Subject: Mobile robot with an arm for machine tending

Hello,

We run machining halls at several sites and do our own maintenance. Parts still go from machine to machine by hand. We want a self-driving base with a six-axis collaborative arm on it. It drives to a machine, stands still while the arm works, and drives on. We expect to take 100 a year.

The arm must handle 10 kg and reach 1.2 m, from its shoulder joint to the axis of a tool that points down. Our grippers fit ISO 9409-1-50-4-M6. It has to find trays that people put down by hand. The deck carries 600 N of trays, whose frames clamp with nuts for an 8 mm slot.

Our doors and turning places allow 800 mm in width and 1,300 mm in length. The goods lift allows 240 kg empty. At many machines it can't turn in, so it must also move sideways. It should travel at 1 m/s. The halls are dry, but the floors are old: under one corner of a vehicle this size the ground can lie 10 mm above or below the plane of the other three corners.

It runs at 48 V, like our other vehicles, and works six hours between charges at an average of 350 W. It charges itself at a dock, or from a hand charger.

People walk, kneel and sometimes lie beside these machines, and trolleys get shoved against everything. It must detect people to PL d and stop before it touches them. If it dies in an aisle, two people must be able to push it away, even with a flat battery.

Our fitters repair it on the spot. Battery and arm should each come off within 30 minutes, with hand tools and our small hoist, and with the robot on its wheels.

We understand that you weld, bend, turn, mill, print and assemble in house, and that you buy in castings, forgings, mouldings, extrusions, rubber, gears, circuit boards and coatings.

Regards,
Head of Maintenance

## Design

**What the loads are**

The robot may weigh 240 kg empty; with 600 N of trays and 10 kg at the tool I design for about 300 kg on the floor once my own estimate of 226 kg is in. The hard case is not the weight but the arm stretched out sideways: 10 kg at 1.35 m is 132 N m at the shoulder, and the arm's own links add about as much again. Arm and base never work together, so they can share one supply, and the base may change its stance when it stops.

**Four wheels on a bad floor**

Two driven wheels with castors are simpler, but can't go sideways. Four steered drive wheels can, but need eight motors. I take four mecanum wheels of 152 mm, each with a 400 W servo and a 20:1 gearbox. Each wheel gives 24 N m, so the four push with 4 × 24 / 0.076 = 1,260 N. A stop from 1.2 m/s in 0.5 s asks 300 × 2.4 = 720 N. At 150 rpm a wheel runs 1.19 m/s.

Mecanum wheels steer by their grip, so all four must bear. The front axle is bolted to the frame; the rear one rocks on a 16 mm pin until its beam meets a rubber buffer. The gap is 5 mm at 212 mm from the middle, or 1.35°, which gives 13 mm across the 560 mm track.

A rocking axle leaves the robot on three points. The edge of that triangle passes only 127 mm from the centre, where about 186 kg of base hold with 186 × 9.81 × 0.127 = 232 N m. The payload alone, about 1.1 m beyond the edge, takes 108 N m, and the outer links nearly as much. That leaves too little for an arm that stops hard. So two electric calipers grip blades on the rear beam whenever the base stands. They hold 2 × 2,400 N × 0.146 m = 700 N m. The axle can't ask for more than its load times half the track, about 1,900 × 0.28 = 530 N m with the arm stretched to the rear, before a wheel lifts.

A wheel overhung on its gearbox would load the gearbox bearings. I carry each axle in two 6005 bearings, one in a milled inner leg and one in a side plate. The inner one locates the axle and the outer one floats 1 mm each way, so the legs don't fight over its length.

**Frame and shells**

At 100 a year a welded frame of 40 x 40 x 3 steel tube needs no tools beyond a jig. The arm stands on a 16 mm plate on four posts, almost over the front axle. The shoulder's peak of 400 N m, over posts 146 mm apart, puts 400 / 0.146 / 2 = 1,370 N on a post. The posts' caps are faced after welding, so that the plate lies flat.

The trays stand on two slotted rails, which reach from one cross bearer to the other, so the load passes straight through the hatch into the frame and doesn't bend the sheet. A bearer sees about 15 N m, or 3 MPa.

The shells are laser-cut sheet, bent or rolled, and welded. Pressed panels would need large tools for 100 sets. The skirt, where trolleys hit, is steel, with gussets to its deck; the upper shell is aluminium, to save mass up high. Between them I set the waist back, which gives the two scanners their view.

**Six joints from three drives**

I could size each joint for itself, but three sizes cover all six and cut the fitters' spares: large for J1 and J2, medium for J3, small for J4 to J6. Each has a frameless motor, a 100:1 strain wave reducer and a hollow shaft. Planetary gears would add backlash and fill the middle, where I want the cables.

- J2 needs an estimated 274 N m, stretched level with the load 50 mm off the flange. The motor gives 4.2 × 100 × 0.7 = 294 and the reducer allows 281. That margin is thin.
- J3 needs about 125 N m: 78 from the payload at 0.79 m, the rest from forearm and wrist. It has 140.
- J4 needs 19 N m for the same load at 0.19 m, plus a little for the wrist. It has 35, and so have J5 and J6.

Joints turn at 180°/s, but J2's motor holds its torque only to 2,050 rpm, or 123°/s. Without friction the brakes slip at 420, 200 and 60 N m, just under the reducers' peaks of 433, 204 and 70. Friction in the reducer adds to that: at 70 % efficiency J2 may hold about 420 / 0.7 = 600 N m, so a hard collision with the brakes shut can overload its reducer. Before release, either the reducer's maker confirms such a shock for all three sizes, or the brakes must be weaker; then it is still to be tested.

The housings are sand castings in A356, made on one core and machined at the seats: 100 to 300 of a size each year suit a pattern, and milling them from solid would waste most of the bar. The caps, in the same numbers, are moulded in ABS. The links are 6061 tubes, 110 x 4 and 82 x 3, with turned or cast ends bonded and pinned in. At 400 N m the upper one sees 13 MPa in its bored end. Stiffness, not strength, sets its size.

J3 is clocked 105° on the upper arm and J4 108° the other way on the forearm. An arm with J2, J3 and J4 parallel would reach more places with the tool down; changing this means drilling the link pins elsewhere.

**Supply, cables and people**

A 48 V, 62 Ah battery of 30 kg lies low between the axles. The robot switches off at 10 % charge, so six hours take 350 × 6 / 0.9 / 48 = 49 Ah, and 61 Ah once the cells have aged to 80 %; 46 Ah would last only 5.7 h. The pack is 512 mm long and stands 72 mm out of the tray's far end, where 66 mm are left to the skirt. Controllers and drives sit under the rear hatch, and two fans draw air in at the waist. One 10 mm lead runs through a slot in the deck step to a plug at the arm's foot. From there loose strands go up through the hollow joints, so no cable hangs along the arm to catch. Copper contacts at the rear meet the dock, and a socket takes the hand charger.

A camera sits beside the tool flange and finds the trays. The scanners look out at 270 mm and would miss a person lying down, so they only steer and slow the base. Four ultrasonic safety sensors, rated PL d, look down to the floor. At 1.2 m/s the base runs 180 mm in their 0.15 s and 300 mm while it brakes; their field reaches 700 mm. A small reserve battery opens the brakes when the main one is flat.

A finger needs 25 mm where the arm passes close. So the arm's foot is 95 mm high, and J2's cap passes about 26 mm over the rails' ends; a foot of 75 mm would leave 6 mm. The cap sweeps 290 − 249 = 41 mm past the rails' front ends, so trays and their frames must stay 70 mm behind those ends, or they take the finger's room again. The camera's hood stays 25 mm under J5's barrel, where a hood as high as the tool flange would leave 2 mm. The camera and its lead lie low enough to fit under it, with the lens 57 mm below the tool face. Both cost some low reach, and the camera some room beside the gripper.

**Building and repairing it**

Frame first, then the axles from below, the lower shelf, the arm plate, the shells, the upper shelf through its hatch, the finished arm, and the battery last. It comes apart from the outside too. For the battery: four door screws, a plug, four more screws, and it slides out sideways. For the arm: four bolts and a plug. The front axle drops by four screws, the rear one by its pin. A joint's drive comes out of its housing as one cartridge.

**Against the brief**

- Length 1,180 mm of 1,300, and width 724 mm of 800 over the battery door's screws: met by the base. The arm has to fold inside the doors' limits too, which is to be tested.
- Mass: not shown. My estimate of 226 kg is only 14 under the lift's 240, so the parts have to be added up and the robot weighed; anything over must come off frame or shells.
- Payload 10 kg: open, with 281 against an estimated 274 N m at J2, before any acceleration. The links have to be weighed, the hardest cycle worked out, and J2 tested warm; if it falls short, it needs a larger drive or lighter links.
- Reach 1.2 m: met, with 647 + 600 + 102.5 = 1,350 mm from J2 to the axis of a tool that points down. Which bench positions it reaches tool-down is still to be mapped.
- Tool face to ISO 9409-1-50-4-M6 (four M6 on a 50 mm circle, pilot 31.5 mm), 8 mm slots (8.2 mm wide), 48 V: met.
- Dock and hand charging: the robot has contacts and socket, but the dock isn't in the model yet. It has to be drawn, and docking tested.
- Finding trays: to be tested.
- Deck load 600 N: met. All of it on the middle of one rail gives 600 × 0.38 / 4 = 57 N m, or about 23 MPa, and 6063-T6 yields at 170.
- Knocks from trolleys: what the 2 mm skirt and upper shell take from a loaded trolley has to be worked out and tried.
- Sideways travel and 1 m/s: met, at 1.19 m/s forwards.
- Floor 10 mm out of plane: met, 13 mm.
- Six hours: met on paper. 48 × 62 × 0.9 = 2,678 Wh last 7.7 h at 350 W, and 6.1 h with cells aged to 80 %.
- People: the sensors are PL d; the whole chain and the stopping distances of base and arm are to be tested. Stopping before contact is missed while docking and in the first 130 mm after a stop: the field is cut back for docking, the sensors don't see close to the skirt, and the base may touch a person before it stops. It needs further PL d sensors that see right up to the skirt and stay live at the dock; which kind can tell a leg from the dock has to be worked out and tested.
- Pushing it away: to be tested.
- Battery and arm in 30 minutes: to be tested. The arm, at nearly 40 kg, needs the hoist, and so does the battery, at 30 kg, with a sling round it as it leaves the tray.

One weak spot has to go. The sides have no bumper, so while docking and just after a stop the base creeps sideways at 0.05 m/s. Both sides need contact strips that stop it; the doors leave (800 − 724) / 2 = 38 mm for each. To meet a leg on the floor they must run low, across the wheel arches and the battery door. How they are held and wired there, and still let the battery out, has to be worked out.

Neither these strips nor the further sensors are in the model that follows yet. Both must be in it before release.

design.py (build123d, millimetres) builds the pieces and their assembly, and ends with product, the parts list, where each made piece names the folder of its shop programs. Part 1 of 5:

FILE: design.py
"""Mobile manipulator: a six-axis collaborative arm on a four-wheel mecanum base. The front is -x."""
import math
from dataclasses import dataclass
from functools import cache, partial

from build123d import *


# ---------------------------------------------------------------- Body
LENGTH, WIDTH = 1090, 720
BOW, CORNER = 880, 70  # radii of the ends and corners in plan
SKIRT_Z, LOW_DECK_Z, UPPER_Z, FRONT_DECK_Z, REAR_DECK_Z = 35, 232, 319, 440, 478
BAND_T, LOW_DECK_T, DECK_T = 2, 3, 4
EDGE_BREAK = 0.3  # chamfer on the shells' free edges; vents, windows and the frame's cut edges are brushed by hand before coating
SKIRT_SEAM_X, UPPER_SEAM_X = 416, -62
GUSSET_X, GUSSET_Y, GUSSET_Z, GUSSET_TIP = 190, 262, 45, 12  # stiffen the skirt's sides
DOORWAY, DOOR, DOOR_R = (366, 184), (428, 204), 5  # for the battery, in the right side: width and top z
DOOR_SCREWS = [(x, z) for x in (-205, 205) for z in (60, 180)]
OPENING = (776, 456, 15)  # lets the shells down over the frame: length, width, radius
ARCH_D, ARCH_TIP_R = 156, 8
WAIST_X, WAIST_Y, WAIST_CHAMFER, WAIST_SEAM_X = 410, 277, 58, 332
WAIST_ARCH = (44, 42)  # width, height
WAIST_FLANGE, WAIST_BEND_R = 45, 2
STEP_X, STEP_R = -112, 45
STEP_SLOT, STEP_SLOT_PITCH = (60, 21, 4), 176  # width, height, radius
VENT_D, VENT_PITCH = 5.5, 22
SIDE_VENTS = (36, 345, 16, 6)  # first x, first z, columns, rows
WAIST_VENTS = (210, 250, 9, 3)  # middle x, first z, columns, rows
SIDE_HOLE_D = 5
SIDE_HOLES = [(x, 380) for x in (-349, -302, -104, -34, 386)] + [(x, 367) for x in (47, 179, 245)] + [(380, 364)]
FRONT_HATCH, REAR_HATCH = (-277, 260, 564), (170, 500, 620)  # middle x, length, width
HATCH_R, HATCH_GAP, FOOT_GAP, HATCH_SCREW_INSET = 10, 0.8, 2, 15
LEDGE_IN, LEDGE_OUT = 22, 14
NOTCH, NOTCH_PITCH = (48, 32, 10), 152  # depth, width, radius
FINGER_HOLE, FINGER_HOLE_D = (-184, 238), 24  # behind the arm
DECK_HOLE_D, DECK_HOLES = 34, [(468, y) for y in (-239, -104, 104, 239)]
SCANNER_X, SCANNER_FEET, SCANNER_D, SCANNER_H = 486, 66, 74, 52
GUARD, GUARD_BACK, GUARD_D, GUARD_DROP = (100, 62, 35), 10, 36, 17  # a safety sensor's case, and how far its middle lies behind the head that hangs under the upper shell
GUARD_FLANK, GUARD_END, GUARD_SCREW_PITCH, GUARD_THREAD = (-70, 298), (480, 100), 52, 8  # x and y of the heads that look out from each side and each end
CORNER_SCREWS = (432, 295, 45)  # middle x, middle y and radius of the four at each corner
SHELL_SCREWS = [(x, y) for x in (-277, 277) for y in (-243, 243)]
RAIL, RAIL_LENGTH, RAIL_X, RAIL_Y = 30, 392, 168, 100
RAIL_SCREW_X = (30, 290)
BUMPER_T, BUMPER_OUT, BUMPER_R, BUMPER_CORNER, BUMPER_EDGE = 22, 45, 880, 15, 6
BUMPER_IN, BUMPER_SCREW_INSET, BUMPER_SCREW_Y = 48, 28, (-280, -180, -80, 80, 180, 280)
BUMPER_SLEEVE, BUMPER_HOLE, BUMPER_PLATE_INSET = 8, 7.8, 16  # the foam is bonded on a plate, which the screws clamp through sleeves
STRIP_INSET, STRIP_T, STRIP_H, STRIP_PLAY = 10, 6, 16, 0.2  # groove of the contact strip: its middle behind the nose, width, depth
STRIP_X, STRIP_BEND, STRIP_LEAD_HOLE = 425, 25, 4  # where it ends on the flanks, and its radius round the corners
LIGHT_Z, LIGHT_H, LIGHT_END_Y = 180, 6, 275
BUTTON_HOLE, KEY_RECESS = 22.3, (3.2, 24.1)  # IEC 60947-5-1 panel hole, and the recess for what is turned: width, and from its end across the hole
PORT_THREAD, PORT_HOLE, PORT_FLAT = 16, 16.2, 15  # shank of an M12 socket to IEC 61076-2-101, its hole
STOP_BUTTON, START_BUTTON, RESET_BUTTON = (-270, 390), (0, 386), (285, 392)  # y and z on the bow
ISOLATOR, ISOLATOR_BLOCK = (0, 390), (56, 56, 50)  # y and z on the rear bow, and its contact block
RELEASE_BUTTONS = [(-110, 390), (110, 390)]  # y and z on the rear bow: they open the arm's and the wheels' brakes
KEYED_FITTINGS = {"Joint selector": (-160, 390), "Charge socket": (60, 390), "Mode switch": (210, 390)}  # likewise
PORTS = {"Service socket": (110, 440), "Pendant socket": (160, 390), "Antenna": (160, 440)}  # likewise
RANGE_WINDOW = (340, 38, 17)  # z, width, height
CHARGE_WINDOW = (92, 112, 36)  # z, width, height

# ---------------------------------------------------------------- Frame
TUBE, TUBE_WALL, TUBE_R, TUBE_VENT = 40, 3, 5, 4
RIVET_NUT, RIVET_HEAD = {5: (7, 11), 6: (9, 13)}, 1.5  # by thread: hole, and length once set; depth of the countersunk head
CLINCH = {4: (5.4, 7.9, 2)}  # by thread: hole, body, height
FRAME_Y, FRAME_LENGTH, PLATE_T = 200, 940, 5
FRAME_Z = LOW_DECK_Z - LOW_DECK_T - PLATE_T  # top of the long tubes
CROSS_X = (-381, -215, 215, 381)
HANGER_X, END_PLATE_X, END_PLATE_INSET, CARRIER_INSET = 450, 374, 7, 4
CARRIER_Z = SKIRT_Z + BUMPER_T
ARM_X, ARM_POST_DX, POST_CAP_T = -277, 73, 15
ARM_PLATE = (210, 440, 16)
ARM_PLATE_Z = FRONT_DECK_Z - DECK_T - 1  # clear of the hatch
CARGO_X, SHIM_T = (-30, 350), 2
BEARER_Z = REAR_DECK_Z - DECK_T - SHIM_T
JACK_PAD, JACK_X = (30, 15), 446
TRAY_X, TRAY_Y, TRAY_T, TRAY_Z, TRAY_BEND_R = 155, FRAME_Y + TUBE / 2, 3, 42, 3  # a trough across the frame, in which the battery slides
BATTERY, BATTERY_LUG = (300, 512, 130), (25, 100, 8)
BATTERY_Z = TRAY_Z + TRAY_T + BATTERY[2] / 2
BATTERY_SCREW_X, BATTERY_SCREW_PITCH, BATTERY_HANDLE, BATTERY_HANDLE_X = 170, 76, (120, 40, 10), -65  # the handle: width, reach, bar
BATTERY_SOCKET, BATTERY_SOCKET_X, BATTERY_PLUG = (40, 20, 12), 60, (44, 46, 50)  # thread, nose, grip of the ring nut; the angled plug: body, how far out, how far aside
SHELF, UPPER_SHELF, SHELF_WINDOW, UPPER_SHELF_X, PILLAR = (736, 352), (330, 568), (266, 272), 160, 100
SHELF_T = 5
SHELF_Z = FRAME_Z + SHELF_T
SHELF_SCREWS = [(x, y) for x in CROSS_X[1:3] for y in (-160, 160)]
PILLARS = [(UPPER_SHELF_X + x, y) for x in (-150, 150) for y in (-146, 146)]
GROMMET_HOLE = 32
LOOM_HOLE, MOTOR_HOLES, BATTERY_PORT = (338, 85), {-1: (-172, 0), 1: (172, 22)}, (172, 62)
GROMMETS = [(end * LOOM_HOLE[0], side * LOOM_HOLE[1]) for end in (-1, 1) for side in (-1, 1)] + [*MOTOR_HOLES.values(), BATTERY_PORT]
FAN, FAN_T, FAN_GUARD_T, FAN_HOLES, FAN_X, FAN_Y, FAN_Z = 92, 25, 1, 82.5, 200, 328, 400  # 92 mm fan
FAN_BORE, FAN_BRACKET, FAN_BEND_R = 88, 392, 5  # the bracket is longer than the field of vents

# ---------------------------------------------------------------- Wheels
WHEEL_D, WHEEL_X, WHEEL_Y = 152, 298, 280
AXLE_Z = WHEEL_D / 2
ROLLERS, ROLLER_D, ROLLER_END_D, ROLLER_LENGTH, HUB_W = 9, 26, 18.4, 62, 50
SIDE_PLATE, SIDE_PLATE_Y, SIDE_PLATE_BORE = (128, 78, 14), 340, 41
SIDE_PLATE_SCREWS, SIDE_PLATE_JACKS = (98, 49), (48, 49)
OUTER_LEG, OUTER_LEG_Z, OUTER_LEG_BORE = (170, 10), 41, 50
INNER_LEG, INNER_LEG_Y, INNER_LEG_Z = (100, 18), 246, 38
OUTER_LEG_Y = SIDE_PLATE_Y - SIDE_PLATE[2]
LEG_SCREW_X, LEG_THREAD, LEG_PIN_X, SIDE_PLATE_PINS = (-35, 0, 35), 13, (-44, 44), [(-50, 0), (50, 0)]  # pins put both bearings in line
LEG_PIN_SLOT = 5  # length: one pin of each leg places it in a hole of the beam, and the other squares it in a slot
BEAM_W, BEAM_T, BEAM_Z, BEAM_DEPTH, BEAM_BEND_R, BEAM_END_Y = 128, 5, 164, 55, 6, OUTER_LEG_Y + 4
BEAM_RELIEF, BEAM_FLANGE_Y = 21, OUTER_LEG_Y - OUTER_LEG[1] - 2  # its flanges are shallower over the wheels, and end at the outer legs
PIVOT_Z, PIVOT_D, PIVOT_BUSH, LUG, ROCK = 131, 16, (20, 26, 3), (60, 8), 1.35
PIVOT_THREAD, PIVOT_PLAY, LUG_HOLE = 16, 0.5, PIVOT_D + 0.1
BEAM_SCREW_X, BUFFER_D, BUFFER_H, BUFFER_STUD = 42, 25, 15, 18
BLADE, BLADE_AT = (36, 40, 5), (20, 146)  # a blade stands on each side of the rocking beam: width, height, thickness; x and y
LOCK, LOCK_Z, LOCK_FLANGE, LOCK_SCREW_X = (76, 58, 45), 175, (112, 6, 28), 48  # the caliper that grips it
WHEEL_BEARING, BEARING_FLOAT = (25, 47, 12), 1  # 6005; the inner one locates the axle, and the outer one floats so far each way
BEARING_COVER, COVER_CIRCLE, COVER_THREAD = (58, 8, 3), 60, 8.5  # across, corner radius, thickness
CIRCLIP_GROOVE, CIRCLIP_T = (23.9, 1.3), 1.2  # DIN 471, 25 x 1.2
AXLE_NUT, AXLE_PITCH, AXLE_THREAD = (45, 9), 1.5, 24  # KMK 6, M30 x 1.5: diameter and width; the thread runs on under the hub
AXLE_D, AXLE_STUB, HUB_KEY, STUB_KEY = 30, (16, 30), (8, 7, 36), (5, 5, 25)  # DIN 6885 keys
GEAR_PILOT, GEAR_PLAY, GEAR_CIRCLE, SERVO = 50, 0.2, 70, 60  # 60 mm servo flange; it centres itself on the axle


# ---------------------------------------------------------------- Arm
@dataclass(frozen=True)
class Module:
    """One size of joint. Its z points to the cap and its x along the branch; heights of the inner parts count from the output face."""
    name: str
    barrel: float  # outside diameter
    mouth: float  # from where the axes cross to the output face
    top: float  # from there to the top of the cap
    rim: tuple  # height of the cap's slanted edge: far side, middle, branch side
    crown: float  # radius of the cap's edge
    branch: float  # outside diameter
    reach: float  # to the end of the branch
    blend: float
    band: float
    cap_circle: float
    cap_angles: tuple
    cap_screw: float
    wall: float
    neck: float  # under the seam ring
    socket: tuple  # bore, depth
    seam_screws: tuple  # thread, length, count
    gear: tuple  # reducer: frame size, flange diameter, flange thickness, body diameter, bore
    gear_seat: float
    gear_end: float
    gear_screws: tuple  # thread, length, count, circle
    output: tuple  # diameter, pilot
    output_screws: tuple  # thread, length, count, circle
    web: float  # of the output flange
    stub: tuple  # reducer's input: diameter, length
    set_screw: tuple
    collar: float  # thickness of the sleeve's flange
    sleeve: float  # its pilot in the housing
    ledge: float  # height of the ledge that carries it
    motor: tuple  # stator outside, stack, end winding, stator inside, rotor bore, slots
    bearing: tuple  # rotor's rear bearing
    tube: tuple  # cable tube: outside, inside
    tube_bearing: tuple
    brake: tuple  # diameter, height, disc
    brake_screws: tuple  # thread, length, count, circle
    post: tuple  # standoffs: thread, circle, upper length
    board: tuple  # diameter, centre hole
    sockets: tuple  # x and y of the brake's and the encoder's, which lie flat under the board and open toward -y
    lead: tuple  # motor lead: diameter, radius from the axis
    bus: float  # height of the bus loom over the board
    core: float  # diameter of each of its two power cores
    torque: tuple  # the reducer's average and peak, and the peak to which the driver holds the joint
    ratings: tuple
    grams: tuple  # reducer, stator, rotor, brake

    @property
    def rated(self):
        """What motor and reducer give at the joint without a pause."""
        return min(round(self.ratings[0] * RATIO * EFFICIENCY), self.torque[0])

    @property
    def ring_bore(self):
        """The seam ring is made 2 % under its neck, and grips it."""
        return round(0.98 * self.neck, 1)

    @property
    def ledge_z(self):
        return self.gear_seat + self.collar

    @property
    def rotor_z(self):
        return self.gear_end + self.stub[1]

    @property
    def stack_z(self):
        return self.rotor_z + MAGNET_OVERHANG

    @property
    def bearing_z(self):
        return self.stack_z + self.motor[1] + self.motor[2] + 1

    @property
    def brake_z(self):
        return self.bearing_z + self.bearing[2] + BEARING_LIP

    @property
    def hub(self):
        """The seat of the brake's disc and the encoder's ring: diameter, and width across its two flats."""
        return self.bearing[0] - 1, round(0.95 * (self.bearing[0] - 1), 1)

    @property
    def shaft_end(self):
        return self.brake_z + self.brake[1] + ENCODER_T

    @property
    def reader_z(self):
        return self.shaft_end + ENCODER_T + 2

    @property
    def board_z(self):
        return self.reader_z + BOARD_T + self.post[2]


LARGE = Module("Large", barrel=150, mouth=77, top=103, rim=(26, 74, 90), crown=9, branch=145, reach=102, blend=4, band=13.5,
               cap_circle=133, cap_angles=(45, 135, 225, 315), cap_screw=4, wall=5, neck=141, socket=(130, 16), seam_screws=(5, 16, 12),
               gear=(32, 142, 11, 116, 36), gear_seat=25, gear_end=52, gear_screws=(5, 25, 12, 132), output=(97, 56), output_screws=(6, 20, 12, 76),
               web=10, stub=(45, 11), set_screw=(5, 8), collar=5, sleeve=122, ledge=17, motor=(115, 28, 6.5, 87, 60, 24), bearing=(50, 65, 7),
               tube=(32, 26), tube_bearing=(30, 37, 4), brake=(90, 17, 70), brake_screws=(4, 25, 3, 80), post=(3, 104, 10), board=(112, 28),
               sockets=((-22, -38), (34, -20)), lead=(6, 50), bus=6, core=3.4, torque=(281, 433, 400), ratings=(4.2, 900, 4.2, 0.2), grams=(3300, 1010, 530, 480))
MEDIUM = Module("Medium", barrel=117, mouth=75, top=77, rim=(0, 29, 60), crown=7, branch=114, reach=89, blend=10, band=11,
                cap_circle=104, cap_angles=(45, 135, 225, 315), cap_screw=3, wall=4.5, neck=110, socket=(100, 12), seam_screws=(4, 12, 8),
                gear=(25, 110, 9, 90, 29), gear_seat=21, gear_end=43, gear_screws=(4, 20, 12, 102), output=(76, 44), output_screws=(5, 16, 12, 60),
                web=8, stub=(38, 10), set_screw=(4, 6), collar=4, sleeve=95, ledge=14, motor=(85, 23, 5.5, 63, 48, 18), bearing=(40, 52, 7),
                tube=(26, 22), tube_bearing=(25, 32, 4), brake=(68, 14, 53), brake_screws=(3, 20, 3, 61), post=(3, 80, 8), board=(88, 24),
                sockets=((-16.5, -28.5), (24, -14.5)), lead=(4.5, 38), bus=5, core=2.8, torque=(140, 204, 200), ratings=(2.0, 500, 2.0, 0.17), grams=(1600, 470, 220, 240))
SMALL = Module("Small", barrel=86, mouth=45, top=64, rim=(7, 32, 51), crown=5, branch=84, reach=56.5, blend=5, band=9,
               cap_circle=74.5, cap_angles=(60, 180, 300), cap_screw=2.5, wall=4.5, neck=81, socket=(73, 9), seam_screws=(3, 10, 10),
               gear=(17, 80, 7, 64, 19), gear_seat=17, gear_end=33, gear_screws=(3, 16, 12, 74), output=(54, 31), output_screws=(4, 12, 6, 42),
               web=6, stub=(25, 9), set_screw=(3, 5), collar=3, sleeve=68.5, ledge=12, motor=(60, 10, 4.5, 43, 33, 18), bearing=(25, 37, 7),
               tube=(16, 12), tube_bearing=(15, 21, 4), brake=(48, 10, 35), brake_screws=(2.5, 16, 3, 42), post=(2.5, 57, 6), board=(64, 16),
               sockets=((-11.5, -20), (15.5, -9.5)), lead=(3, 26.4), bus=4, core=1.8, torque=(51, 70, 60), ratings=(0.5, 150, 0.6, 0.14), grams=(620, 115, 60, 95))
MODULES = (LARGE, MEDIUM, SMALL)
RATIO, EFFICIENCY, JOINT_RANGE, JOINT_SPEED = 100, 0.7, 175, 180
SEAM_GAP, SEAM_LIP, SEAM_SINK, SHOULDER, PILOT_H = 1, 0.7, 0.1, 2, 2
MAGNET_OVERHANG, AIR_GAP, BEARING_LIP, ENCODER_T, BOARD_T, POST_STUD = 2, 0.6, 2, 3, 1.6, 5
WAVE_SPRING = (1.6, 0.8)  # free and fitted height, behind the rotor's floating bearing
POST_ANGLE, BRAKE_ANGLE, MOTOR_LEAD_ANGLE, TUBE_PORT_ANGLE = 60, 30, 120, 265
FLAT_SOCKET = (3, 3)  # JST SH, side entry: height with its plug, and from its middle to its mouth
CAP_TAPER, CAP_DISH = 2, 1.5
CAP_SEAM, CAP_SEAM_RISE = 0.4, 0.15  # a fine step runs round each cap where its taper begins, this share of the barrel above its lowest point
CAP_WALL, CAP_GRIP, CAP_SCREW_LENGTH = 2.5, 10, 16
CAP_FOOT, CAP_SPOT = 3, 3.5  # over the screw's diameter: the cap's feet, and the flats on which they stand
CAP_SEAL, CAP_SEAL_INSET = (3, 2), 0.3  # free and fitted thickness of the foam on the slanted edge
CAP_DRAFT, DRAFT = 0.7, 1.5  # of mouldings, and of the housings' slanted edge
SLIP, SPIGOT_PLAY, BOND, PRESS = 0.04, 0.09, 0.06, 0.01  # on the diameter: play of a pilot, a spigot and a bonded seat, and a bearing's interference
SHOULDER_HEIGHT = 168  # J2's cap clears the rails' ends by a finger
UPPER_ARM, FOREARM, ELBOW_OFFSET, ELBOW_REACH, TOOL_REACH = 647, 600, 135, 71, 110
UPPER_TUBE, FORE_TUBE, CONE_LENGTH, PLUG_LENGTH, PLUG_COLLAR = (110, 4), (82, 3), 115, 35, 3
CONE_BORE, ELBOW_BORE, TUBE_SKIM, PLUG_PLAY = 108, 66, 0.8, 0.1  # the tubes' ends are bored, and the plugs' play is filled with epoxy
PIN_D, PIN_LENGTH, PIN_DEPTH, PIN_SEAT, PIN_HOLE = 4, 10, 5.5, 3.98, 4.05  # clocking pins: tight in one piece, a slip fit in the other
SEAM_PIN_Z, SEAM_PIN_OUT, SEAM_PIN_ANGLE, SEAM_SLOT = -3.5, 3, 180, 6.5  # a pin stands out of each spigot, in a slot so deep in the socket's rim
PIN_IN, PIN_ANGLES = 20, {UPPER_TUBE: 180, FORE_TUBE: 0}  # from a tube's end, and round it
ELBOW_RING = (80.4, 85, 3)  # bore, outside, width
FOOT_D, FOOT_RIM, FOOT_TOP_D, FOOT_ROOM, FOOT_CIRCLE, SCALLOP_D, SCALLOP_CIRCLE = 200, 22, 147, 126, 174, 44, 197
FOOT_H = FRONT_DECK_Z + SHOULDER_HEIGHT - LARGE.mouth - SEAM_GAP - ARM_PLATE_Z
FOOT_BOLT_SINK, ARM_PLATE_SINK, GEAR_SINK, SIDE_PLATE_SINK = 11, 0.3, 8, 8  # how deep screw heads lie
DOWEL_D, DOWEL_SEAT, DOWEL_HOLE, FOOT_DOWEL_DEPTH = 6, 5.98, 6.2, 10  # tight in the plate, free in the foot
FOOT_PLUG, ARM_LEAD_D = (34, 79, 27), 10
ARM_SOCKET, ARM_PLUG_GRIP, ARM_PLUG_END = (20, 18, 30), 10, 56  # thread, shank and nose; the ring nut's thread; from the seat to the plug's end
TOOL_FACE, TOOL_PILOT, TOOL_CIRCLE, TOOL_STEP = 63, 31.5, 50, 6  # ISO 9409-1-50-4-M6
TOOL_LENGTH = TOOL_REACH - SMALL.mouth - SEAM_GAP
TOOL_ROOM, TOOL_FLAT, TOOL_FLAT_Z, TOOL_LEAD_Z, TOOL_LEAD_D, CAMERA_THREAD = (60, 46), 39, -11, -36, 12, 8.5
TOOL_PLUG, TOOL_PLUG_THREAD = (40.5, 16), (10, 0.75)  # radius and diameter of the seat for an M8 socket to IEC 61076-2-104, and its shank
TOOL_MODULE, TOOL_MODULE_PLUG, TOOL_MODULE_SCREWS, TOOL_MODULE_THREAD = (54, 5), 20, [(0, -13), (0, 13)], 6  # diameter and height; radius of its plugs
CAMERA_W, CAMERA_BACK, CAMERA_FRONT, CAMERA_TOP, CAMERA_SEAM, CAMERA_BOTTOM, CAMERA_WALL = 64, 44.5, 90, -22, -54, -121, 3  # its top lies 25 under J5's barrel
CAMERA_PAD = (56, -58, -28)  # width, and from where to where it lies on the flat
CAMERA_RIB = (36, 5)  # width and height of the rib down its back
CAMERA_SCREWS, CAMERA_AXIS, CAMERA_BODY, LENS_D, HOOD_SCREW = [(-8, -47), (8, -47)], 66, 29, 28, (62, -46)
CAMERA_BODY_Z, CAMERA_BODY_SCREWS, CAMERA_SINK = (-96, -56), (-86, -66), 3.5
POSE = (55.5, -7.5, 106, 181.5, 189.5, 180)
# J3 is turned on the upper arm and J4 on the forearm: their pins clock the shoulder's, elbow's and wrist's seam so many screw holes round.
SEAM_HOLES = (2, 1, -3)
SEAM_TURNS = [holes * 360 / m.seam_screws[2] for holes, m in zip(SEAM_HOLES, MODULES)]
ELBOW_CLOCKING, WRIST_CLOCKING = SEAM_TURNS[0] + SEAM_TURNS[1], SEAM_TURNS[2]

# ---------------------------------------------------------------- Standard sizes
PITCH = {2.5: 0.45, 3: 0.5, 4: 0.7, 5: 0.8, 6: 1, 8: 1.25, 10: 1.5}
CLEARANCE = {2.5: 2.9, 3: 3.4, 4: 4.5, 5: 5.5, 6: 6.6, 8: 9, 10: 11}
HEAD = {2.5: 4.5, 3: 5.5, 4: 7, 5: 8.5, 6: 10, 8: 13, 10: 16}
COUNTERBORE = {2.5: 5.2, 3: 6.2, 4: 8, 5: 10, 6: 11, 8: 15, 10: 18}
KEY = {2.5: 2, 3: 2.5, 4: 3, 5: 4, 6: 5, 8: 6, 10: 8}
FLAT_HEAD = 2.24  # ISO 10642 head over thread
UP = (Align.CENTER, Align.CENTER, Align.MIN)
DOWN = (Align.CENTER, Align.CENTER, Align.MAX)
SIDES = (-1, 1)


# ================================================================ Sketches and features that many pieces share
def polar(radius, angle):
    return radius * math.cos(math.radians(angle)), radius * math.sin(math.radians(angle))


def circle_of(diameter, count, start=0):
    return [polar(diameter / 2, start + 360 * k / count) for k in range(count)]


def corners(length, width, x=0, y=0):
    return [(x + a * length / 2, y + b * width / 2) for a in SIDES for b in SIDES]


def at_height(points, z):
    return [(x, y, z) for x, y in points]


def radial(radius, z, count):
    """Places round z, half a pitch off x, each with its own z pointing outward."""
    return [Rot(0, 0, 360 * (k + 0.5) / count) * Pos(radius, 0, z) * Rot(0, 90, 0) for k in range(count)]


def chamfered(rows):
    """Corners (radius, z) of an outline of rows (diameter, z) or (diameter, z, chamfer)."""
    points, out = [Vector(row[0] / 2, row[1]) for row in rows], []
    for k, (row, point) in enumerate(zip(rows, points)):
        beside = (points[k - 1], points[(k + 1) % len(points)])
        out += [point + (other - point).normalized() * row[2] for other in beside] if len(row) > 2 else [point]
    return [(p.X, p.Y) for p in out]


def half_section(*rows):
    """The half section of a round piece about z."""
    with BuildSketch(Plane.XZ) as sketch:
        with BuildLine():
            Polyline(*chamfered(rows), close=True)
        make_face()
    return sketch.sketch


def ring_section(bore, outside, low, high):
    return half_section((bore, low), (outside, low), (outside, high), (bore, high))


def drilled(diameter, depth):
    Cylinder(diameter / 2, depth, align=DOWN, mode=Mode.SUBTRACT)


def tapped(thread, depth):
    """A blind thread, its core drilled three pitches deeper."""
    drilled(thread, depth)
    drilled(thread - PITCH[thread], depth + 3 * PITCH[thread])


def pin_seat(diameter=PIN_SEAT):
    """A blind reamed hole for half of a clocking pin."""
    drilled(diameter, PIN_DEPTH)
    drilled(PIN_D - 0.2, PIN_DEPTH + 1)


def countersunk(thread, depth, sink=0.0):
    """For an ISO 10642 screw whose head lies by sink under the face."""
    mouth, hole = FLAT_HEAD * thread / 2 + sink, CLEARANCE[thread] / 2
    with Locations((0, 0, 0.1)):
        drilled(2 * hole, depth + 0.1)
        Cone(hole, mouth + 0.1, mouth + 0.1 - hole, align=DOWN, mode=Mode.SUBTRACT)


def counterbored(thread, depth, sink):
    drilled(CLEARANCE[thread], depth)
    drilled(COUNTERBORE[thread], sink)


# ================================================================ Joint modules
def socket_holes(m):
    """Seam screws of a socket whose mouth lies on z = 0 and looks up."""
    return radial(m.neck / 2, -m.band / 2, m.seam_screws[2])


def spigot_holes(m):
    """The same screws in the spigot that stands in that socket."""
    return radial((m.socket[0] - SPIGOT_PLAY) / 2, -m.band / 2, m.seam_screws[2])


def seam_pin(m, turn=0):
    """On a spigot that is turned so far in its socket: the seam goes together one way only."""
    return Rot(0, 0, SEAM_PIN_ANGLE - turn) * Pos((m.socket[0] - SPIGOT_PLAY) / 2, 0, SEAM_PIN_Z) * Rot(0, 90, 0)


def seam_slot(m):
    """The middle of the socket's rim, where the pin enters; its x points outward."""
    return Rot(0, 0, SEAM_PIN_ANGLE) * Pos((m.socket[0] + m.neck) / 4, 0, 0)


def cut_seam_slot(m, place):
    with Locations(place * seam_slot(m)):
        Box(m.neck - m.socket[0], PIN_HOLE, SEAM_SLOT, align=DOWN, mode=Mode.SUBTRACT)


def cut_seam_pin_seat(place):
    with Locations(place):
        drilled(PIN_SEAT, PIN_LENGTH - SEAM_PIN_OUT)
        with Locations((0, 0, SEAM_PIN_OUT - PIN_LENGTH)):  # the drill's point
            Cone(0, PIN_SEAT / 2, 0.3 * PIN_SEAT, align=DOWN, mode=Mode.SUBTRACT)


def seam_thread(m):
    thread, length, _ = m.seam_screws
    return math.ceil(length + SEAM_SINK - (m.neck - m.socket[0]) / 2 + 0.5)


def spigot_bore(m):
    """Leaves a rim that is deep enough for the seam screws, and room for the heads of the output screws."""
    return max(m.socket[0] - 2 * math.ceil(seam_thread(m) + 3 * PITCH[m.seam_screws[0]] + 3), m.output_screws[3] + COUNTERBORE[m.output_screws[0]] + 1)


def socket_cutter(m):
    """What is machined at a socket: its bore with a lead-in, and the neck for the seam ring."""
    bore, depth = m.socket
    with BuildPart() as cutter:
        revolve(half_section((0, -depth), (bore, -depth), (bore, -0.5), (bore + 1, 0), (0, 0)), axis=Axis.Z)
        revolve(ring_section(m.neck, m.branch + 1, -m.band, 0), axis=Axis.Z)
    return cutter.part


def cut_socket(m, place):
    add(place * socket_cutter(m), mode=Mode.SUBTRACT)
    cut_seam_slot(m, place)
    with Locations(*[place * hole for hole in socket_holes(m)]):
        countersunk(m.seam_screws[0], (m.neck - m.socket[0]) / 2 + 1, SEAM_SINK)


def branch_end(m):
    return Pos(m.reach, 0, 0) * Rot(0, 90, 0)


def cap_section(m, inset, low):
    """It tapers to a rounded crown and a dished top."""
    r, top = m.barrel / 2 - inset, m.top - inset
    dish, taper_z, lean = m.barrel / 2 - CAP_TAPER - m.crown - 3, m.rim[0] + round(CAP_SEAM_RISE * m.barrel), math.tan(math.radians(CAP_DRAFT))
    knee = (r - (taper_z - m.rim[0]) * lean - CAP_SEAM, taper_z)
    with BuildSketch(Plane.XZ) as sketch:
        with BuildLine():
            Polyline(knee, (knee[0] + CAP_SEAM, taper_z), (r + (m.rim[0] - low) * lean, low), (0, low), (0, top - CAP_DISH), (dish, top - CAP_DISH), (dish + CAP_DISH, top))
            FilletPolyline(knee, (r - CAP_TAPER, top), (dish + CAP_DISH, top), radius=m.crown - inset)
        make_face()
    return sketch.sketch


def rim_height(m, x, y):
    arc = ThreePointArc((-m.barrel / 2, m.rim[0]), (0, m.rim[1]), (m.barrel / 2, m.rim[2]))
    return arc.arc_center.Y + math.copysign(math.sqrt(arc.radius ** 2 - (x - arc.arc_center.X) ** 2), m.rim[1] - arc.arc_center.Y) - abs(y) * math.tan(math.radians(DRAFT))


@cache
def above_rim(m):
    """All that lies above the slanted edge between housing and cap, which falls off to both sides by the draft."""
    far = m.barrel / 2 + 12
    edge = [(x, rim_height(m, x, 0)) for x in (-far, 0, far)]
    with BuildPart() as cutter:
        with BuildSketch(Plane.XZ) as side:
            with BuildLine():
                ThreePointArc(*edge)
                Polyline(edge[2], (far, m.top + 30), (-far, m.top + 30), edge[0])
            make_face()
        for way in SIDES:
            extrude(side.sketch, amount=far, dir=(0, way, -math.tan(math.radians(DRAFT))))
    return cutter.part


def cap_points(m):
    return [polar(m.cap_circle / 2, angle) for angle in m.cap_angles]


def cap_spots(m):
    """Where each cap screw enters the housing: a small flat under the slanted edge."""
    return [(x, y, round(rim_height(m, x, y) - 0.6 * m.cap_screw, 1)) for x, y in cap_points(m)]


def cap_thread(m):
    return CAP_SCREW_LENGTH - CAP_GRIP + 1


def gear_points(m):
    return circle_of(m.gear_screws[3], m.gear_screws[2])


def output_points(m):
    return circle_of(m.output_screws[3], m.output_screws[2])


def output_pin(m):
    return polar(m.output_screws[3] / 2, 180 / m.output_screws[2])


def key_slot(m):
    """Width and floor of the slot in the output flange's rim, through which a hex key reaches the reducer's screws."""
    width = math.ceil(KEY[m.gear_screws[0]] + 1.5)
    return width, (m.gear_screws[3] - width) / 2


def brake_points(m):
    return circle_of(m.brake_screws[3], m.brake_screws[2], BRAKE_ANGLE)


def post_points(m):
    return circle_of(m.post[1], 3, POST_ANGLE)


def gear_thread(m):
    return m.gear_screws[1] - m.gear[2] - m.collar + 1


@cache
def housing_skin(m):
    """Barrel and branch, blended, up to the cap's edge."""
    over = 2 * m.blend
    with BuildPart() as skin:
        revolve(half_section((0, -m.mouth - over), (m.barrel, -m.mouth - over), (m.barrel, m.top + over), (0, m.top + over)).rotate(Axis.Z, 180), axis=Axis.Z)
        with Locations(Rot(0, 90, 0)):
            Cylinder(m.branch / 2, m.reach, align=UP)
        fillet(skin.edges().filter_by(GeomType.BSPLINE), m.blend)
        split(bisect_by=Plane.XY.offset(-m.mouth), keep=Keep.TOP)
        add(above_rim(m), mode=Mode.SUBTRACT)
    return skin.part


def housing_room(m, stock=0.0, past=0.0):
    """The room inside, less stock on the faces that are machined; it runs by past beyond the three openings."""
    low, seat, ledge_top = -m.mouth - past, m.ledge_z - m.mouth - stock, m.ledge_z + m.ledge - m.mouth
    gear_bore, inside, boss = m.gear[1] + 0.5 - 2 * stock, m.barrel - 2 * m.wall, min(m.cap_screw + 1, (m.cap_circle - m.sleeve) / 2 - 0.3)
    ledge = [(m.sleeve - 2 * stock, seat), (m.gear[1] + 0.4, seat), (m.gear[1] + 0.5, seat + stock), (m.barrel, seat + stock),
             (m.barrel, ledge_top), (m.sleeve - 2 * stock, ledge_top)]  # carries the reducer
    with BuildPart() as room:
        revolve(half_section((0, low), (gear_bore, low), (gear_bore, seat), (inside, seat), (inside, m.top + past), (0, m.top + past)).rotate(Axis.Z, 180), axis=Axis.Z)
        with Locations(Rot(0, 90, 0)):
            Cylinder(m.socket[0] / 2 - SHOULDER, m.reach + past, align=UP)
        revolve(half_section(*ledge).rotate(Axis.Z, 180), axis=Axis.Z, mode=Mode.SUBTRACT)
        with BuildSketch(Plane.XY.offset(ledge_top)):  # ribs for the cap screws
            for x, y in cap_points(m):
                way = math.copysign(90 if x < 0 else 115, y) if abs(y) > 1 else 180
                with Locations(Pos(x, y) * Rot(0, 0, way) * Pos(m.barrel / 4, 0)):
                    SlotCenterToCenter(m.barrel / 2, 2 * boss)
        extrude(amount=m.top + past - ledge_top, mode=Mode.SUBTRACT)
    return room.part


def housing(m):
    with BuildPart() as part:
        add(housing_skin(m))
        add(housing_room(m), mode=Mode.SUBTRACT)
        cut_socket(m, branch_end(m))
        with Locations(*[Pos(x, y, m.ledge_z - m.mouth) * Rot(180, 0, 0) for x, y in gear_points(m)]):
            tapped(m.gear_screws[0], gear_thread(m))
        with Locations(*cap_spots(m)):
            Cylinder((m.cap_screw + CAP_SPOT) / 2, 10, align=UP, mode=Mode.SUBTRACT)
            tapped(m.cap_screw, cap_thread(m))
    return part.part


@cache
def cap_hollow(m):
    """The room under the cap, less the screw bosses, which run into its wall."""
    with BuildPart() as hollow:
        revolve(cap_section(m, CAP_WALL, m.rim[0] - 12), axis=Axis.Z)
        for (x, y, z), angle in zip(cap_spots(m), m.cap_angles):
            with BuildSketch(Plane.XY.offset(z - 12)):
                with Locations(Pos(x, y) * Rot(0, 0, angle) * Pos(6, 0)):
                    SlotCenterToCenter(12, COUNTERBORE[m.cap_screw] + 2.4)
            extrude(amount=m.top - z + 12, taper=-CAP_DRAFT, mode=Mode.SUBTRACT)
    return hollow.part


def above_seal(m):
    return Pos(0, 0, CAP_SEAL[1]) * above_rim(m)


def cap(m):
    """Its feet stand on the housing's flats, and its edge squeezes the seal by a third."""
    head = HEAD[m.cap_screw] / 2 + 0.25
    with BuildPart() as part:
        revolve(cap_section(m, 0, m.rim[0] - 10), axis=Axis.Z)
        add(cap_hollow(m), mode=Mode.SUBTRACT)
        add(above_seal(m), mode=Mode.INTERSECT)
        with Locations(*cap_spots(m)):
            Cone((m.cap_screw + CAP_FOOT) / 2, (m.cap_screw + CAP_FOOT) / 2 + CAP_GRIP * math.tan(math.radians(CAP_DRAFT)), CAP_GRIP, align=UP)
        with Locations(*[(x, y, z + CAP_GRIP) for x, y, z in cap_spots(m)]):
            Cone(head, head + m.top * math.tan(math.radians(CAP_DRAFT)), m.top, align=UP, mode=Mode.SUBTRACT)
            drilled(CLEARANCE[m.cap_screw], 2 * CAP_GRIP)
    return part.part


def sleeve_section(m):
    stator, stack = m.motor[:2]
    outside, pilot_end, stack_top = stator + 5, m.ledge_z + m.ledge, m.stack_z + stack
    lip, bearing_top = m.bearing[1] - 4, m.bearing_z + m.bearing[2] + WAVE_SPRING[1]
    return half_section((m.gear[3] + SLIP, m.gear_seat, 0.5), (m.gear[1], m.gear_seat, 0.3), (m.gear[1], m.ledge_z, 0.3), (m.sleeve - SPIGOT_PLAY, m.ledge_z),
                        (m.sleeve - SPIGOT_PLAY, max(pilot_end, m.gear_end + 3), 0.5), (outside, max(pilot_end, m.gear_end + 3)), (outside, m.brake_z, 0.5), (lip, m.brake_z, 0.3),
                        (lip, bearing_top), (m.bearing[1], bearing_top), (m.bearing[1], m.bearing_z, 0.3), (stator - 2.5, m.bearing_z),
                        (stator - 2.5, stack_top), (stator + BOND, stack_top), (stator + BOND, m.gear_end + 1.5), (m.gear[3] + SLIP, m.gear_end + 0.5))


def lead_point(m):
    return polar(m.lead[1], MOTOR_LEAD_ANGLE)


def motor_sleeve(m):
    """Holds stator and rear bearing, and carries brake, encoder reader and driver"""
    wall = m.brake_z - m.bearing_z
    with BuildPart() as part:
        revolve(sleeve_section(m), axis=Axis.Z)
        with Locations(*at_height(gear_points(m), m.ledge_z)):
            drilled(CLEARANCE[m.gear_screws[0]], m.collar)
        with Locations(*at_height(brake_points(m), m.brake_z)):
            drilled(m.brake_screws[0], wall)
        with Locations(*at_height(post_points(m), m.brake_z)):
            tapped(m.post[0], POST_STUD + 0.5)
        with Locations((*lead_point(m), m.brake_z)):
            drilled(m.lead[0] + 1, wall)
    return part.part


def rotor_shaft_section(m):
    low, rotor, seat, bore = m.gear_end + 1, m.motor[4], m.bearing[0], m.gear[4] - 1
    rotor_top, pocket = m.stack_z + m.motor[1] + MAGNET_OVERHANG, m.shaft_end - m.tube_bearing[2]
    return half_section((m.stub[0] + SLIP, low, 0.5), (rotor + 3, low, 0.3), (rotor + 3, m.rotor_z), (rotor - BOND, m.rotor_z), (rotor - BOND, rotor_top, 0.5),
                        (seat + 3, rotor_top), (seat + 3, m.bearing_z), (seat + PRESS, m.bearing_z), (seat + PRESS, m.brake_z),
                        (m.hub[0] - BOND, m.brake_z + 1), (m.hub[0] - BOND, m.shaft_end, 0.3), (m.tube_bearing[1], m.shaft_end, 0.3), (m.tube_bearing[1], pocket),
                        (bore, pocket), (bore, m.rotor_z), (m.stub[0] + SLIP, m.rotor_z))


def set_screw_holes(m):
    z = (m.gear_end + 1 + m.rotor_z) / 2
    return [Rot(0, 0, angle) * Pos(m.motor[4] / 2 + 1.5, 0, z) * Rot(0, 90, 0) for angle in (0, 90)]


def rotor_shaft(m):
    """Two set screws bear on the flats of the reducer's input, and its own flats drive the brake's disc"""
    with BuildPart() as part:
        revolve(rotor_shaft_section(m), axis=Axis.Z)
        with Locations(*[(0, side * ((m.hub[1] - BOND) / 2 + 2), m.brake_z + 1) for side in SIDES]):
            Box(m.hub[0], 4, m.shaft_end - m.brake_z, align=UP, mode=Mode.SUBTRACT)
        with Locations(*set_screw_holes(m)):
            drilled(m.set_screw[0], (m.motor[4] + 3 - m.stub[0]) / 2 + 1)
    return part.part


def output_flange_section(m):
    low, outside, bore = -SEAM_GAP - m.socket[1], m.socket[0] - SPIGOT_PLAY, m.tube_bearing[0] + BOND
    return half_section((bore, PILOT_H, 0.3), (m.output[1] - SLIP, PILOT_H, 0.5), (m.output[1] - SLIP, 0), (outside, 0, 0.3), (outside, low, 0.6),
                        (spigot_bore(m), low, 0.5), (spigot_bore(m), -m.web), (bore, -m.web, 0.5))


def socket_at_output(m):
    """The next link's socket, seen from the output face."""
    return Pos(0, 0, -SEAM_GAP)


def output_flange(m):
    """Pinned and screwed to the reducer's output; it stands in the next link's socket. With its slot turned to each screw, the cartridge comes out whole"""
    with BuildPart() as part:
        revolve(output_flange_section(m), axis=Axis.Z)
        with Locations(*output_points(m)):
            drilled(CLEARANCE[m.output_screws[0]], m.web)
        with Locations(output_pin(m)):
            drilled(PIN_SEAT, m.web)
        with Locations((key_slot(m)[1], 0)):
            Box(key_slot(m)[0], key_slot(m)[0], SEAM_GAP + m.socket[1], align=(Align.MIN, Align.CENTER, Align.MAX), mode=Mode.SUBTRACT)
        with Locations(*[socket_at_output(m) * hole for hole in spigot_holes(m)]):
            tapped(m.seam_screws[0], seam_thread(m))
        cut_seam_pin_seat(socket_at_output(m) * seam_pin(m))
    return part.part


def cable_tube_section(m):
    (outside, bore), seat, shoulder = m.tube, m.tube_bearing[0], m.shaft_end - m.tube_bearing[2]
    top = m.shaft_end + ENCODER_T
    return half_section((bore, -m.web, 0.4), (seat, -m.web, 0.3), (seat, PILOT_H), (outside, PILOT_H), (outside, shoulder),
                        (seat + PRESS, shoulder), (seat + PRESS, m.shaft_end), (seat - BOND, m.shaft_end + 0.5), (seat - BOND, top, 0.3), (bore, top, 0.4))


def cable_tube(m):
    """Keeps the bus cable off the spinning shaft, and turns the output encoder"""
    with BuildPart() as part:
        revolve(cable_tube_section(m), axis=Axis.Z)
    return part.part


def seam_ring(m):
    """A rubber band that is stretched over the seam screws; its lip narrows the gap to the next housing."""
    with BuildPart() as part:
        revolve(ring_section(m.ring_bore, m.branch, -m.band, SEAM_LIP), axis=Axis.Z)
    return part.part


def driver_board(m):
    """Three-phase servo driver with brake output and CAN"""
    with BuildPart() as part:
        with BuildSketch():
            Circle(m.board[0] / 2)
            Circle(m.board[1] / 2, mode=Mode.SUBTRACT)
            with Locations((m.board[0] / 2, 0)):  # lets the bus cable down to the branch
                RectangleRounded(12, m.bus + 5, 2, mode=Mode.SUBTRACT)
            with Locations(*post_points(m)):
                Circle((m.post[0] + 0.2) / 2, mode=Mode.SUBTRACT)
        extrude(amount=BOARD_T)
    return part.part


def make_large_housing():
    return housing(LARGE)


def make_medium_housing():
    return housing(MEDIUM)


def make_small_housing():
    return housing(SMALL)


def make_large_cap():
    return cap(LARGE)


def make_medium_cap():
    return cap(MEDIUM)


def make_small_cap():
    return cap(SMALL)


def make_large_motor_sleeve():
    return motor_sleeve(LARGE)


def make_medium_motor_sleeve():
    return motor_sleeve(MEDIUM)


def make_small_motor_sleeve():
    return motor_sleeve(SMALL)


def make_large_rotor_shaft():
    return rotor_shaft(LARGE)


def make_medium_rotor_shaft():
    return rotor_shaft(MEDIUM)


def make_small_rotor_shaft():
    return rotor_shaft(SMALL)


def make_large_output_flange():
    return output_flange(LARGE)


def make_medium_output_flange():
    return output_flange(MEDIUM)


def make_small_output_flange():
    return output_flange(SMALL)


def make_large_cable_tube():
    return cable_tube(LARGE)


def make_medium_cable_tube():
    return cable_tube(MEDIUM)


def make_small_cable_tube():
    return cable_tube(SMALL)


def make_large_seam_ring():
    return seam_ring(LARGE)


def make_medium_seam_ring():
    return seam_ring(MEDIUM)


def make_small_seam_ring():
    return seam_ring(SMALL)


def make_large_driver_board():
    return driver_board(LARGE)


def make_medium_driver_board():
    return driver_board(MEDIUM)


def make_small_driver_board():
    return driver_board(SMALL)


# ================================================================ Links
def foot_radius(z):
    return FOOT_D / 2 - (FOOT_D - FOOT_TOP_D) / 2 * (z - FOOT_RIM) / (FOOT_H - FOOT_RIM)


FOOT_BOLTS, SCALLOPS = circle_of(FOOT_CIRCLE, 4, 45), circle_of(SCALLOP_CIRCLE, 4, 45)
FOOT_DOWELS = [(0, y * FOOT_CIRCLE / 2) for y in SIDES]
FOOT_SOCKET = Pos(FOOT_PLUG[1], 0, FOOT_PLUG[0]) * Rot(0, 90, 0)


def foot_section():
    band_z, (bore, depth) = FOOT_H - LARGE.band, LARGE.socket
    return half_section((FOOT_ROOM, 0, 1), (FOOT_D, 0, 0.5), (FOOT_D, FOOT_RIM), (2 * foot_radius(band_z), band_z), (LARGE.neck, band_z),
                        (LARGE.neck, FOOT_H), (bore, FOOT_H, 0.5), (bore, FOOT_H - depth), (FOOT_ROOM, FOOT_H - depth))


def make_foot():
    with BuildPart() as foot:
        revolve(foot_section(), axis=Axis.Z)
        with Locations(*at_height(SCALLOPS, FOOT_RIM)):
            Cylinder(SCALLOP_D / 2, FOOT_H, align=UP, mode=Mode.SUBTRACT)
        with Locations(*at_height(FOOT_BOLTS, FOOT_RIM)):
            counterbored(10, FOOT_RIM, FOOT_BOLT_SINK)
        with Locations(*[Pos(x, y) * Rot(180, 0, 0) for x, y in FOOT_DOWELS]):
            drilled(DOWEL_HOLE, FOOT_DOWEL_DEPTH)
            with Locations((0, 0, -FOOT_DOWEL_DEPTH)):  # the drill's point
                Cone(0, DOWEL_HOLE / 2, 0.3 * DOWEL_HOLE, align=DOWN, mode=Mode.SUBTRACT)
        with Locations(FOOT_SOCKET):
            Cylinder(FOOT_PLUG[2] / 2, 30, align=UP, mode=Mode.SUBTRACT)
            drilled(ARM_SOCKET[0], ARM_SOCKET[1] + 2)  # M20 x 1.5
        with Locations(*[Pos(0, 0, FOOT_H) * hole for hole in socket_holes(LARGE)]):
            countersunk(LARGE.seam_screws[0], (LARGE.neck - LARGE.socket[0]) / 2 + 1, SEAM_SINK)
        cut_seam_slot(LARGE, Pos(0, 0, FOOT_H))
    return foot.part


def make_foot_ring():
    """Carries the foot's cone and scallops on over the seam screws."""
    with BuildPart() as ring:
        revolve(half_section((LARGE.ring_bore, 0), (2 * foot_radius(FOOT_H - LARGE.band), 0), (FOOT_TOP_D, LARGE.band + SEAM_LIP), (LARGE.ring_bore, LARGE.band + SEAM_LIP)), axis=Axis.Z)
        with Locations(*SCALLOPS):
            Cylinder(SCALLOP_D / 2, 2 * LARGE.band, align=UP, mode=Mode.SUBTRACT)
    return ring.part


def plug_diameter(tube):
    return tube[0] - 2 * tube[1] + TUBE_SKIM - PLUG_PLAY


def link_pin(tube, diameter, z):
    return Rot(0, 0, PIN_ANGLES[tube]) * Pos(diameter / 2, 0, z) * Rot(0, 90, 0)


def plug_pin(tube, shoulder):
    return link_pin(tube, plug_diameter(tube), shoulder + PIN_IN)


def tube_pins(tube, length):
    """Both lie on one line, so that the link has no twist."""
    return [link_pin(tube, tube[0], z) for z in (PIN_IN, length - PIN_IN)]


LINK_SEAM_PINS = {LARGE: seam_pin(LARGE, SEAM_TURNS[0]), MEDIUM: seam_pin(MEDIUM, SEAM_TURNS[1]), SMALL: seam_pin(SMALL, SEAM_TURNS[2])}


def shoulder_cone_section():
    """The spigot stands under z = 0; the flare runs out tangent to the tube, which is bonded on and leaves a seam"""
    m, (tube, wall) = LARGE, UPPER_TUBE
    spigot, plug, bore, end = m.socket[0] - SPIGOT_PLAY, plug_diameter(UPPER_TUBE), tube - 2 * wall - 6, CONE_LENGTH + PLUG_LENGTH
    with BuildSketch(Plane.XZ) as sketch:
        with BuildLine():
            rows = chamfered([(tube, CONE_LENGTH), (plug, CONE_LENGTH), (plug, end, 1), (bore, end, 0.5), (bore, CONE_LENGTH - 10), (CONE_BORE, CONE_LENGTH / 2),
                              (CONE_BORE, -m.socket[1], 0.5), (spigot, -m.socket[1], 0.6), (spigot, SEAM_LIP), (m.branch, SEAM_LIP), (m.branch, 2)])
            Polyline(*rows)
            TangentArc(rows[0], rows[-1], tangent=(0, -1))
        make_face()
    return sketch.sketch

def make_shoulder_cone():
    with BuildPart() as cone:
        revolve(shoulder_cone_section(), axis=Axis.Z)
        with Locations(*spigot_holes(LARGE)):
            drilled(LARGE.seam_screws[0], (LARGE.socket[0] - CONE_BORE) / 2 + 1)
        with Locations(plug_pin(UPPER_TUBE, CONE_LENGTH)):
            drilled(PIN_SEAT, PIN_LENGTH)
        cut_seam_pin_seat(LINK_SEAM_PINS[LARGE])
    return cone.part


def tube_end_section(m, tube):
    outside, spigot, plug, end = tube[0], m.socket[0] - SPIGOT_PLAY, plug_diameter(tube), PLUG_COLLAR + PLUG_LENGTH
    return half_section((spigot_bore(m), -m.socket[1], 0.5), (spigot, -m.socket[1], 0.6), (spigot, SEAM_LIP), (outside, SEAM_LIP), (outside, PLUG_COLLAR), (plug, PLUG_COLLAR),
                        (plug, end, 1), (plug - 6, end, 0.5), (plug - 6, PLUG_COLLAR + 4), (spigot_bore(m), PLUG_COLLAR + 4, 0.5))


def tube_end(m, tube):
    """Bonded in the tube; its spigot stands in a module's socket"""
    with BuildPart() as end:
        revolve(tube_end_section(m, tube), axis=Axis.Z)
        with Locations(*spigot_holes(m)):
            tapped(m.seam_screws[0], seam_thread(m))
        with Locations(plug_pin(tube, PLUG_COLLAR)):
            drilled(PIN_SEAT, PIN_LENGTH)
        cut_seam_pin_seat(LINK_SEAM_PINS[m])
    return end.part


def make_upper_arm_end():
    return tube_end(MEDIUM, UPPER_TUBE)


def make_forearm_end():
    return tube_end(SMALL, FORE_TUBE)


UPPER_TUBE_LENGTH = UPPER_ARM - LARGE.reach - CONE_LENGTH - MEDIUM.reach - PLUG_COLLAR
FORE_TUBE_LENGTH = FOREARM - ELBOW_REACH - SMALL.reach - PLUG_COLLAR


def arm_tube_section(tube, length):
    bore, deep = tube[0] - 2 * tube[1], PLUG_LENGTH + 1
    seat = bore + TUBE_SKIM
    return half_section((seat, 0, 0.5), (tube[0], 0), (tube[0], length), (seat, length, 0.5), (seat, length - deep), (bore, length - deep - 1), (bore, deep + 1), (seat, deep))


def arm_tube(tube, length):
    with BuildPart() as part:
        revolve(arm_tube_section(tube, length).rotate(Axis.Z, 90), axis=Axis.Z)
        with Locations(*tube_pins(tube, length)):
            drilled(PIN_HOLE, PIN_LENGTH)
    return part.part


def make_upper_arm_tube():
    return arm_tube(UPPER_TUBE, UPPER_TUBE_LENGTH)


def make_forearm_tube():
    return arm_tube(FORE_TUBE, FORE_TUBE_LENGTH)


ELBOW_DROP = ELBOW_OFFSET - MEDIUM.mouth - SEAM_GAP
ELBOW_END = Pos(ELBOW_REACH, 0, -ELBOW_DROP) * Rot(0, 90, 0)
ELBOW_THROAT, ELBOW_BELLY = 5, 4  # inner radius of the bend, and how much its back is flattened


def elbow_body(inside=False, past=0.0):
    """A quarter bend from the elbow's socket, on z = 0, to the forearm's tube; with inside, its core."""
    pivot = Vector(MEDIUM.branch / 2 + ELBOW_THROAT, 0, SMALL.branch / 2 + ELBOW_THROAT - ELBOW_DROP)
    ends = (MEDIUM.socket[0] - 2 * SHOULDER, ELBOW_BORE) if inside else (MEDIUM.branch, SMALL.branch)
    with BuildPart() as bend:
        for k in range(9):
            turn, share = 90 * k / 8, (1 - math.cos(math.pi * k / 8)) / 2
            belly = ELBOW_BELLY * math.sin(math.pi * k / 8) ** 2
            outside = MEDIUM.branch + (SMALL.branch - MEDIUM.branch) * share - belly
            with BuildSketch(Plane(Pos(pivot) * Rot(0, -turn, 0) * Pos(-ELBOW_THROAT - outside / 2, 0, 0))):
                Circle((ends[0] + (ends[1] - ends[0]) * share - belly * (0 if inside else 1)) / 2)
        loft()
        with Locations((0, 0, past)):
            Cylinder(ends[0] / 2, past - pivot.Z, align=DOWN)
        with Locations(ELBOW_END * Pos(0, 0, past)):
            Cylinder(ends[1] / 2, ELBOW_REACH + past - pivot.X, align=DOWN)
    return bend.part


def make_elbow():
    """Its plug is bonded in the forearm's tube."""
    plug = plug_diameter(FORE_TUBE)
    with BuildPart() as elbow:
        add(elbow_body())
        add(elbow_body(inside=True, past=1), mode=Mode.SUBTRACT)
        revolve(ELBOW_END * half_section((ELBOW_BORE, 0), (plug, 0), (plug, PLUG_LENGTH, 1), (ELBOW_BORE, PLUG_LENGTH)).rotate(Axis.Z, 90), axis=Axis((0, 0, -ELBOW_DROP), (1, 0, 0)))
        cut_socket(MEDIUM, Location())
        with Locations(ELBOW_END * plug_pin(FORE_TUBE, 0)):
            drilled(PIN_SEAT, PIN_LENGTH)
    return elbow.part


def make_elbow_ring():
    """A narrow rubber band that closes the seam between elbow and tube."""
    bore, outside, width = ELBOW_RING
    with BuildPart() as ring:
        revolve(ring_section(bore, outside, 0, width), axis=Axis.Z)
    return ring.part


TOOL_HOLES, TOOL_DOWEL = circle_of(TOOL_CIRCLE, 4, 45), (TOOL_CIRCLE / 2, 0)
TOOL_SOCKET = Pos(-TOOL_PLUG[0], 0, TOOL_LEAD_Z) * Rot(0, -90, 0)


def on_tool_flat(y, z):
    return Pos(TOOL_FLAT, y, z) * Rot(0, 90, 0)


def tool_flange_section():
    m, face = SMALL, -TOOL_LENGTH
    return half_section((0, face + TOOL_STEP), (TOOL_PILOT, face + TOOL_STEP), (TOOL_PILOT, face, 0.5), (TOOL_FACE, face, 0.5), (TOOL_FACE, face + TOOL_STEP),
                        (m.branch, face + TOOL_STEP, 2), (m.branch, -m.band), (m.neck, -m.band), (m.neck, 0), (m.socket[0], 0, 0.5), (m.socket[0], -m.socket[1]),
                        (TOOL_ROOM[0], -m.socket[1]), (TOOL_ROOM[0], -TOOL_ROOM[1]), (0, -TOOL_ROOM[1]))


def make_tool_flange():
    """Its face is ISO 9409-1-50-4-M6; a flat on its side takes the camera, and the gripper's socket lies opposite."""
    with BuildPart() as flange:
        revolve(tool_flange_section().rotate(Axis.Z, 180), axis=Axis.Z)
        with Locations((TOOL_FLAT, 0, TOOL_FLAT_Z)):
            Box(10, SMALL.branch, TOOL_LENGTH, align=(Align.MIN, Align.CENTER, Align.MAX), mode=Mode.SUBTRACT)
        with Locations(*[Pos(x, y, -TOOL_LENGTH) * Rot(180, 0, 0) for x, y in TOOL_HOLES]):
            tapped(6, 10)
        with Locations(Pos(*TOOL_DOWEL, -TOOL_LENGTH) * Rot(180, 0, 0)):
            drilled(6, 7)
            drilled(5.8, 8)
        with Locations(*[on_tool_flat(y, z) for y, z in CAMERA_SCREWS]):
            tapped(4, CAMERA_THREAD)
        with Locations(on_tool_flat(0, TOOL_LEAD_Z)):
            drilled(TOOL_LEAD_D, 12)
        with Locations(TOOL_SOCKET):
            Cylinder(TOOL_PLUG[1] / 2, 5, align=UP, mode=Mode.SUBTRACT)
            drilled(TOOL_PLUG_THREAD[0], 12)
        with Locations(*at_height(TOOL_MODULE_SCREWS, -TOOL_ROOM[1])):
            tapped(3, TOOL_MODULE_THREAD)
        with Locations(*socket_holes(SMALL)):
            countersunk(SMALL.seam_screws[0], (SMALL.neck - SMALL.socket[0]) / 2 + 1, SEAM_SINK)
        cut_seam_slot(SMALL, Location())
    return flange.part


CAMERA_GRIP = CAMERA_BACK + CAMERA_WALL - TOOL_FLAT


def camera_skin(inset=0.0):
    """Housing and hood as one body, with round shoulders and a rounded front."""
    with BuildPart() as skin:
        with BuildSketch(Plane.YZ.offset(CAMERA_BACK + inset)) as front:
            with Locations((0, (CAMERA_TOP + CAMERA_BOTTOM) / 2)):
                Rectangle(CAMERA_W - 2 * inset, CAMERA_TOP - CAMERA_BOTTOM - 2 * inset)
            fillet(front.vertices().group_by(Axis.Y)[-1], 20 - inset)
        extrude(amount=CAMERA_FRONT - CAMERA_BACK - 2 * inset)
        face = skin.faces().sort_by(Axis.X)[-1]
        fillet(face.edges().sort_by(Axis.Z)[1:], 16 - inset)
    return skin.part


def hood_room():
    with BuildPart() as room:
        with Locations((CAMERA_BACK + CAMERA_WALL, 0, CAMERA_SEAM)):
            Box(CAMERA_FRONT, 2 * CAMERA_W, CAMERA_W, align=(Align.MIN, Align.CENTER, Align.MIN))
    return room.part


def hood_screws():
    return [Pos(HOOD_SCREW[0], side * CAMERA_W / 2, HOOD_SCREW[1]) * Rot(-90 * side, 0, 0) for side in SIDES]


def camera_body_screws():
    return [Pos(CAMERA_BACK, 0, z) * Rot(0, -90, 0) for z in CAMERA_BODY_SCREWS]
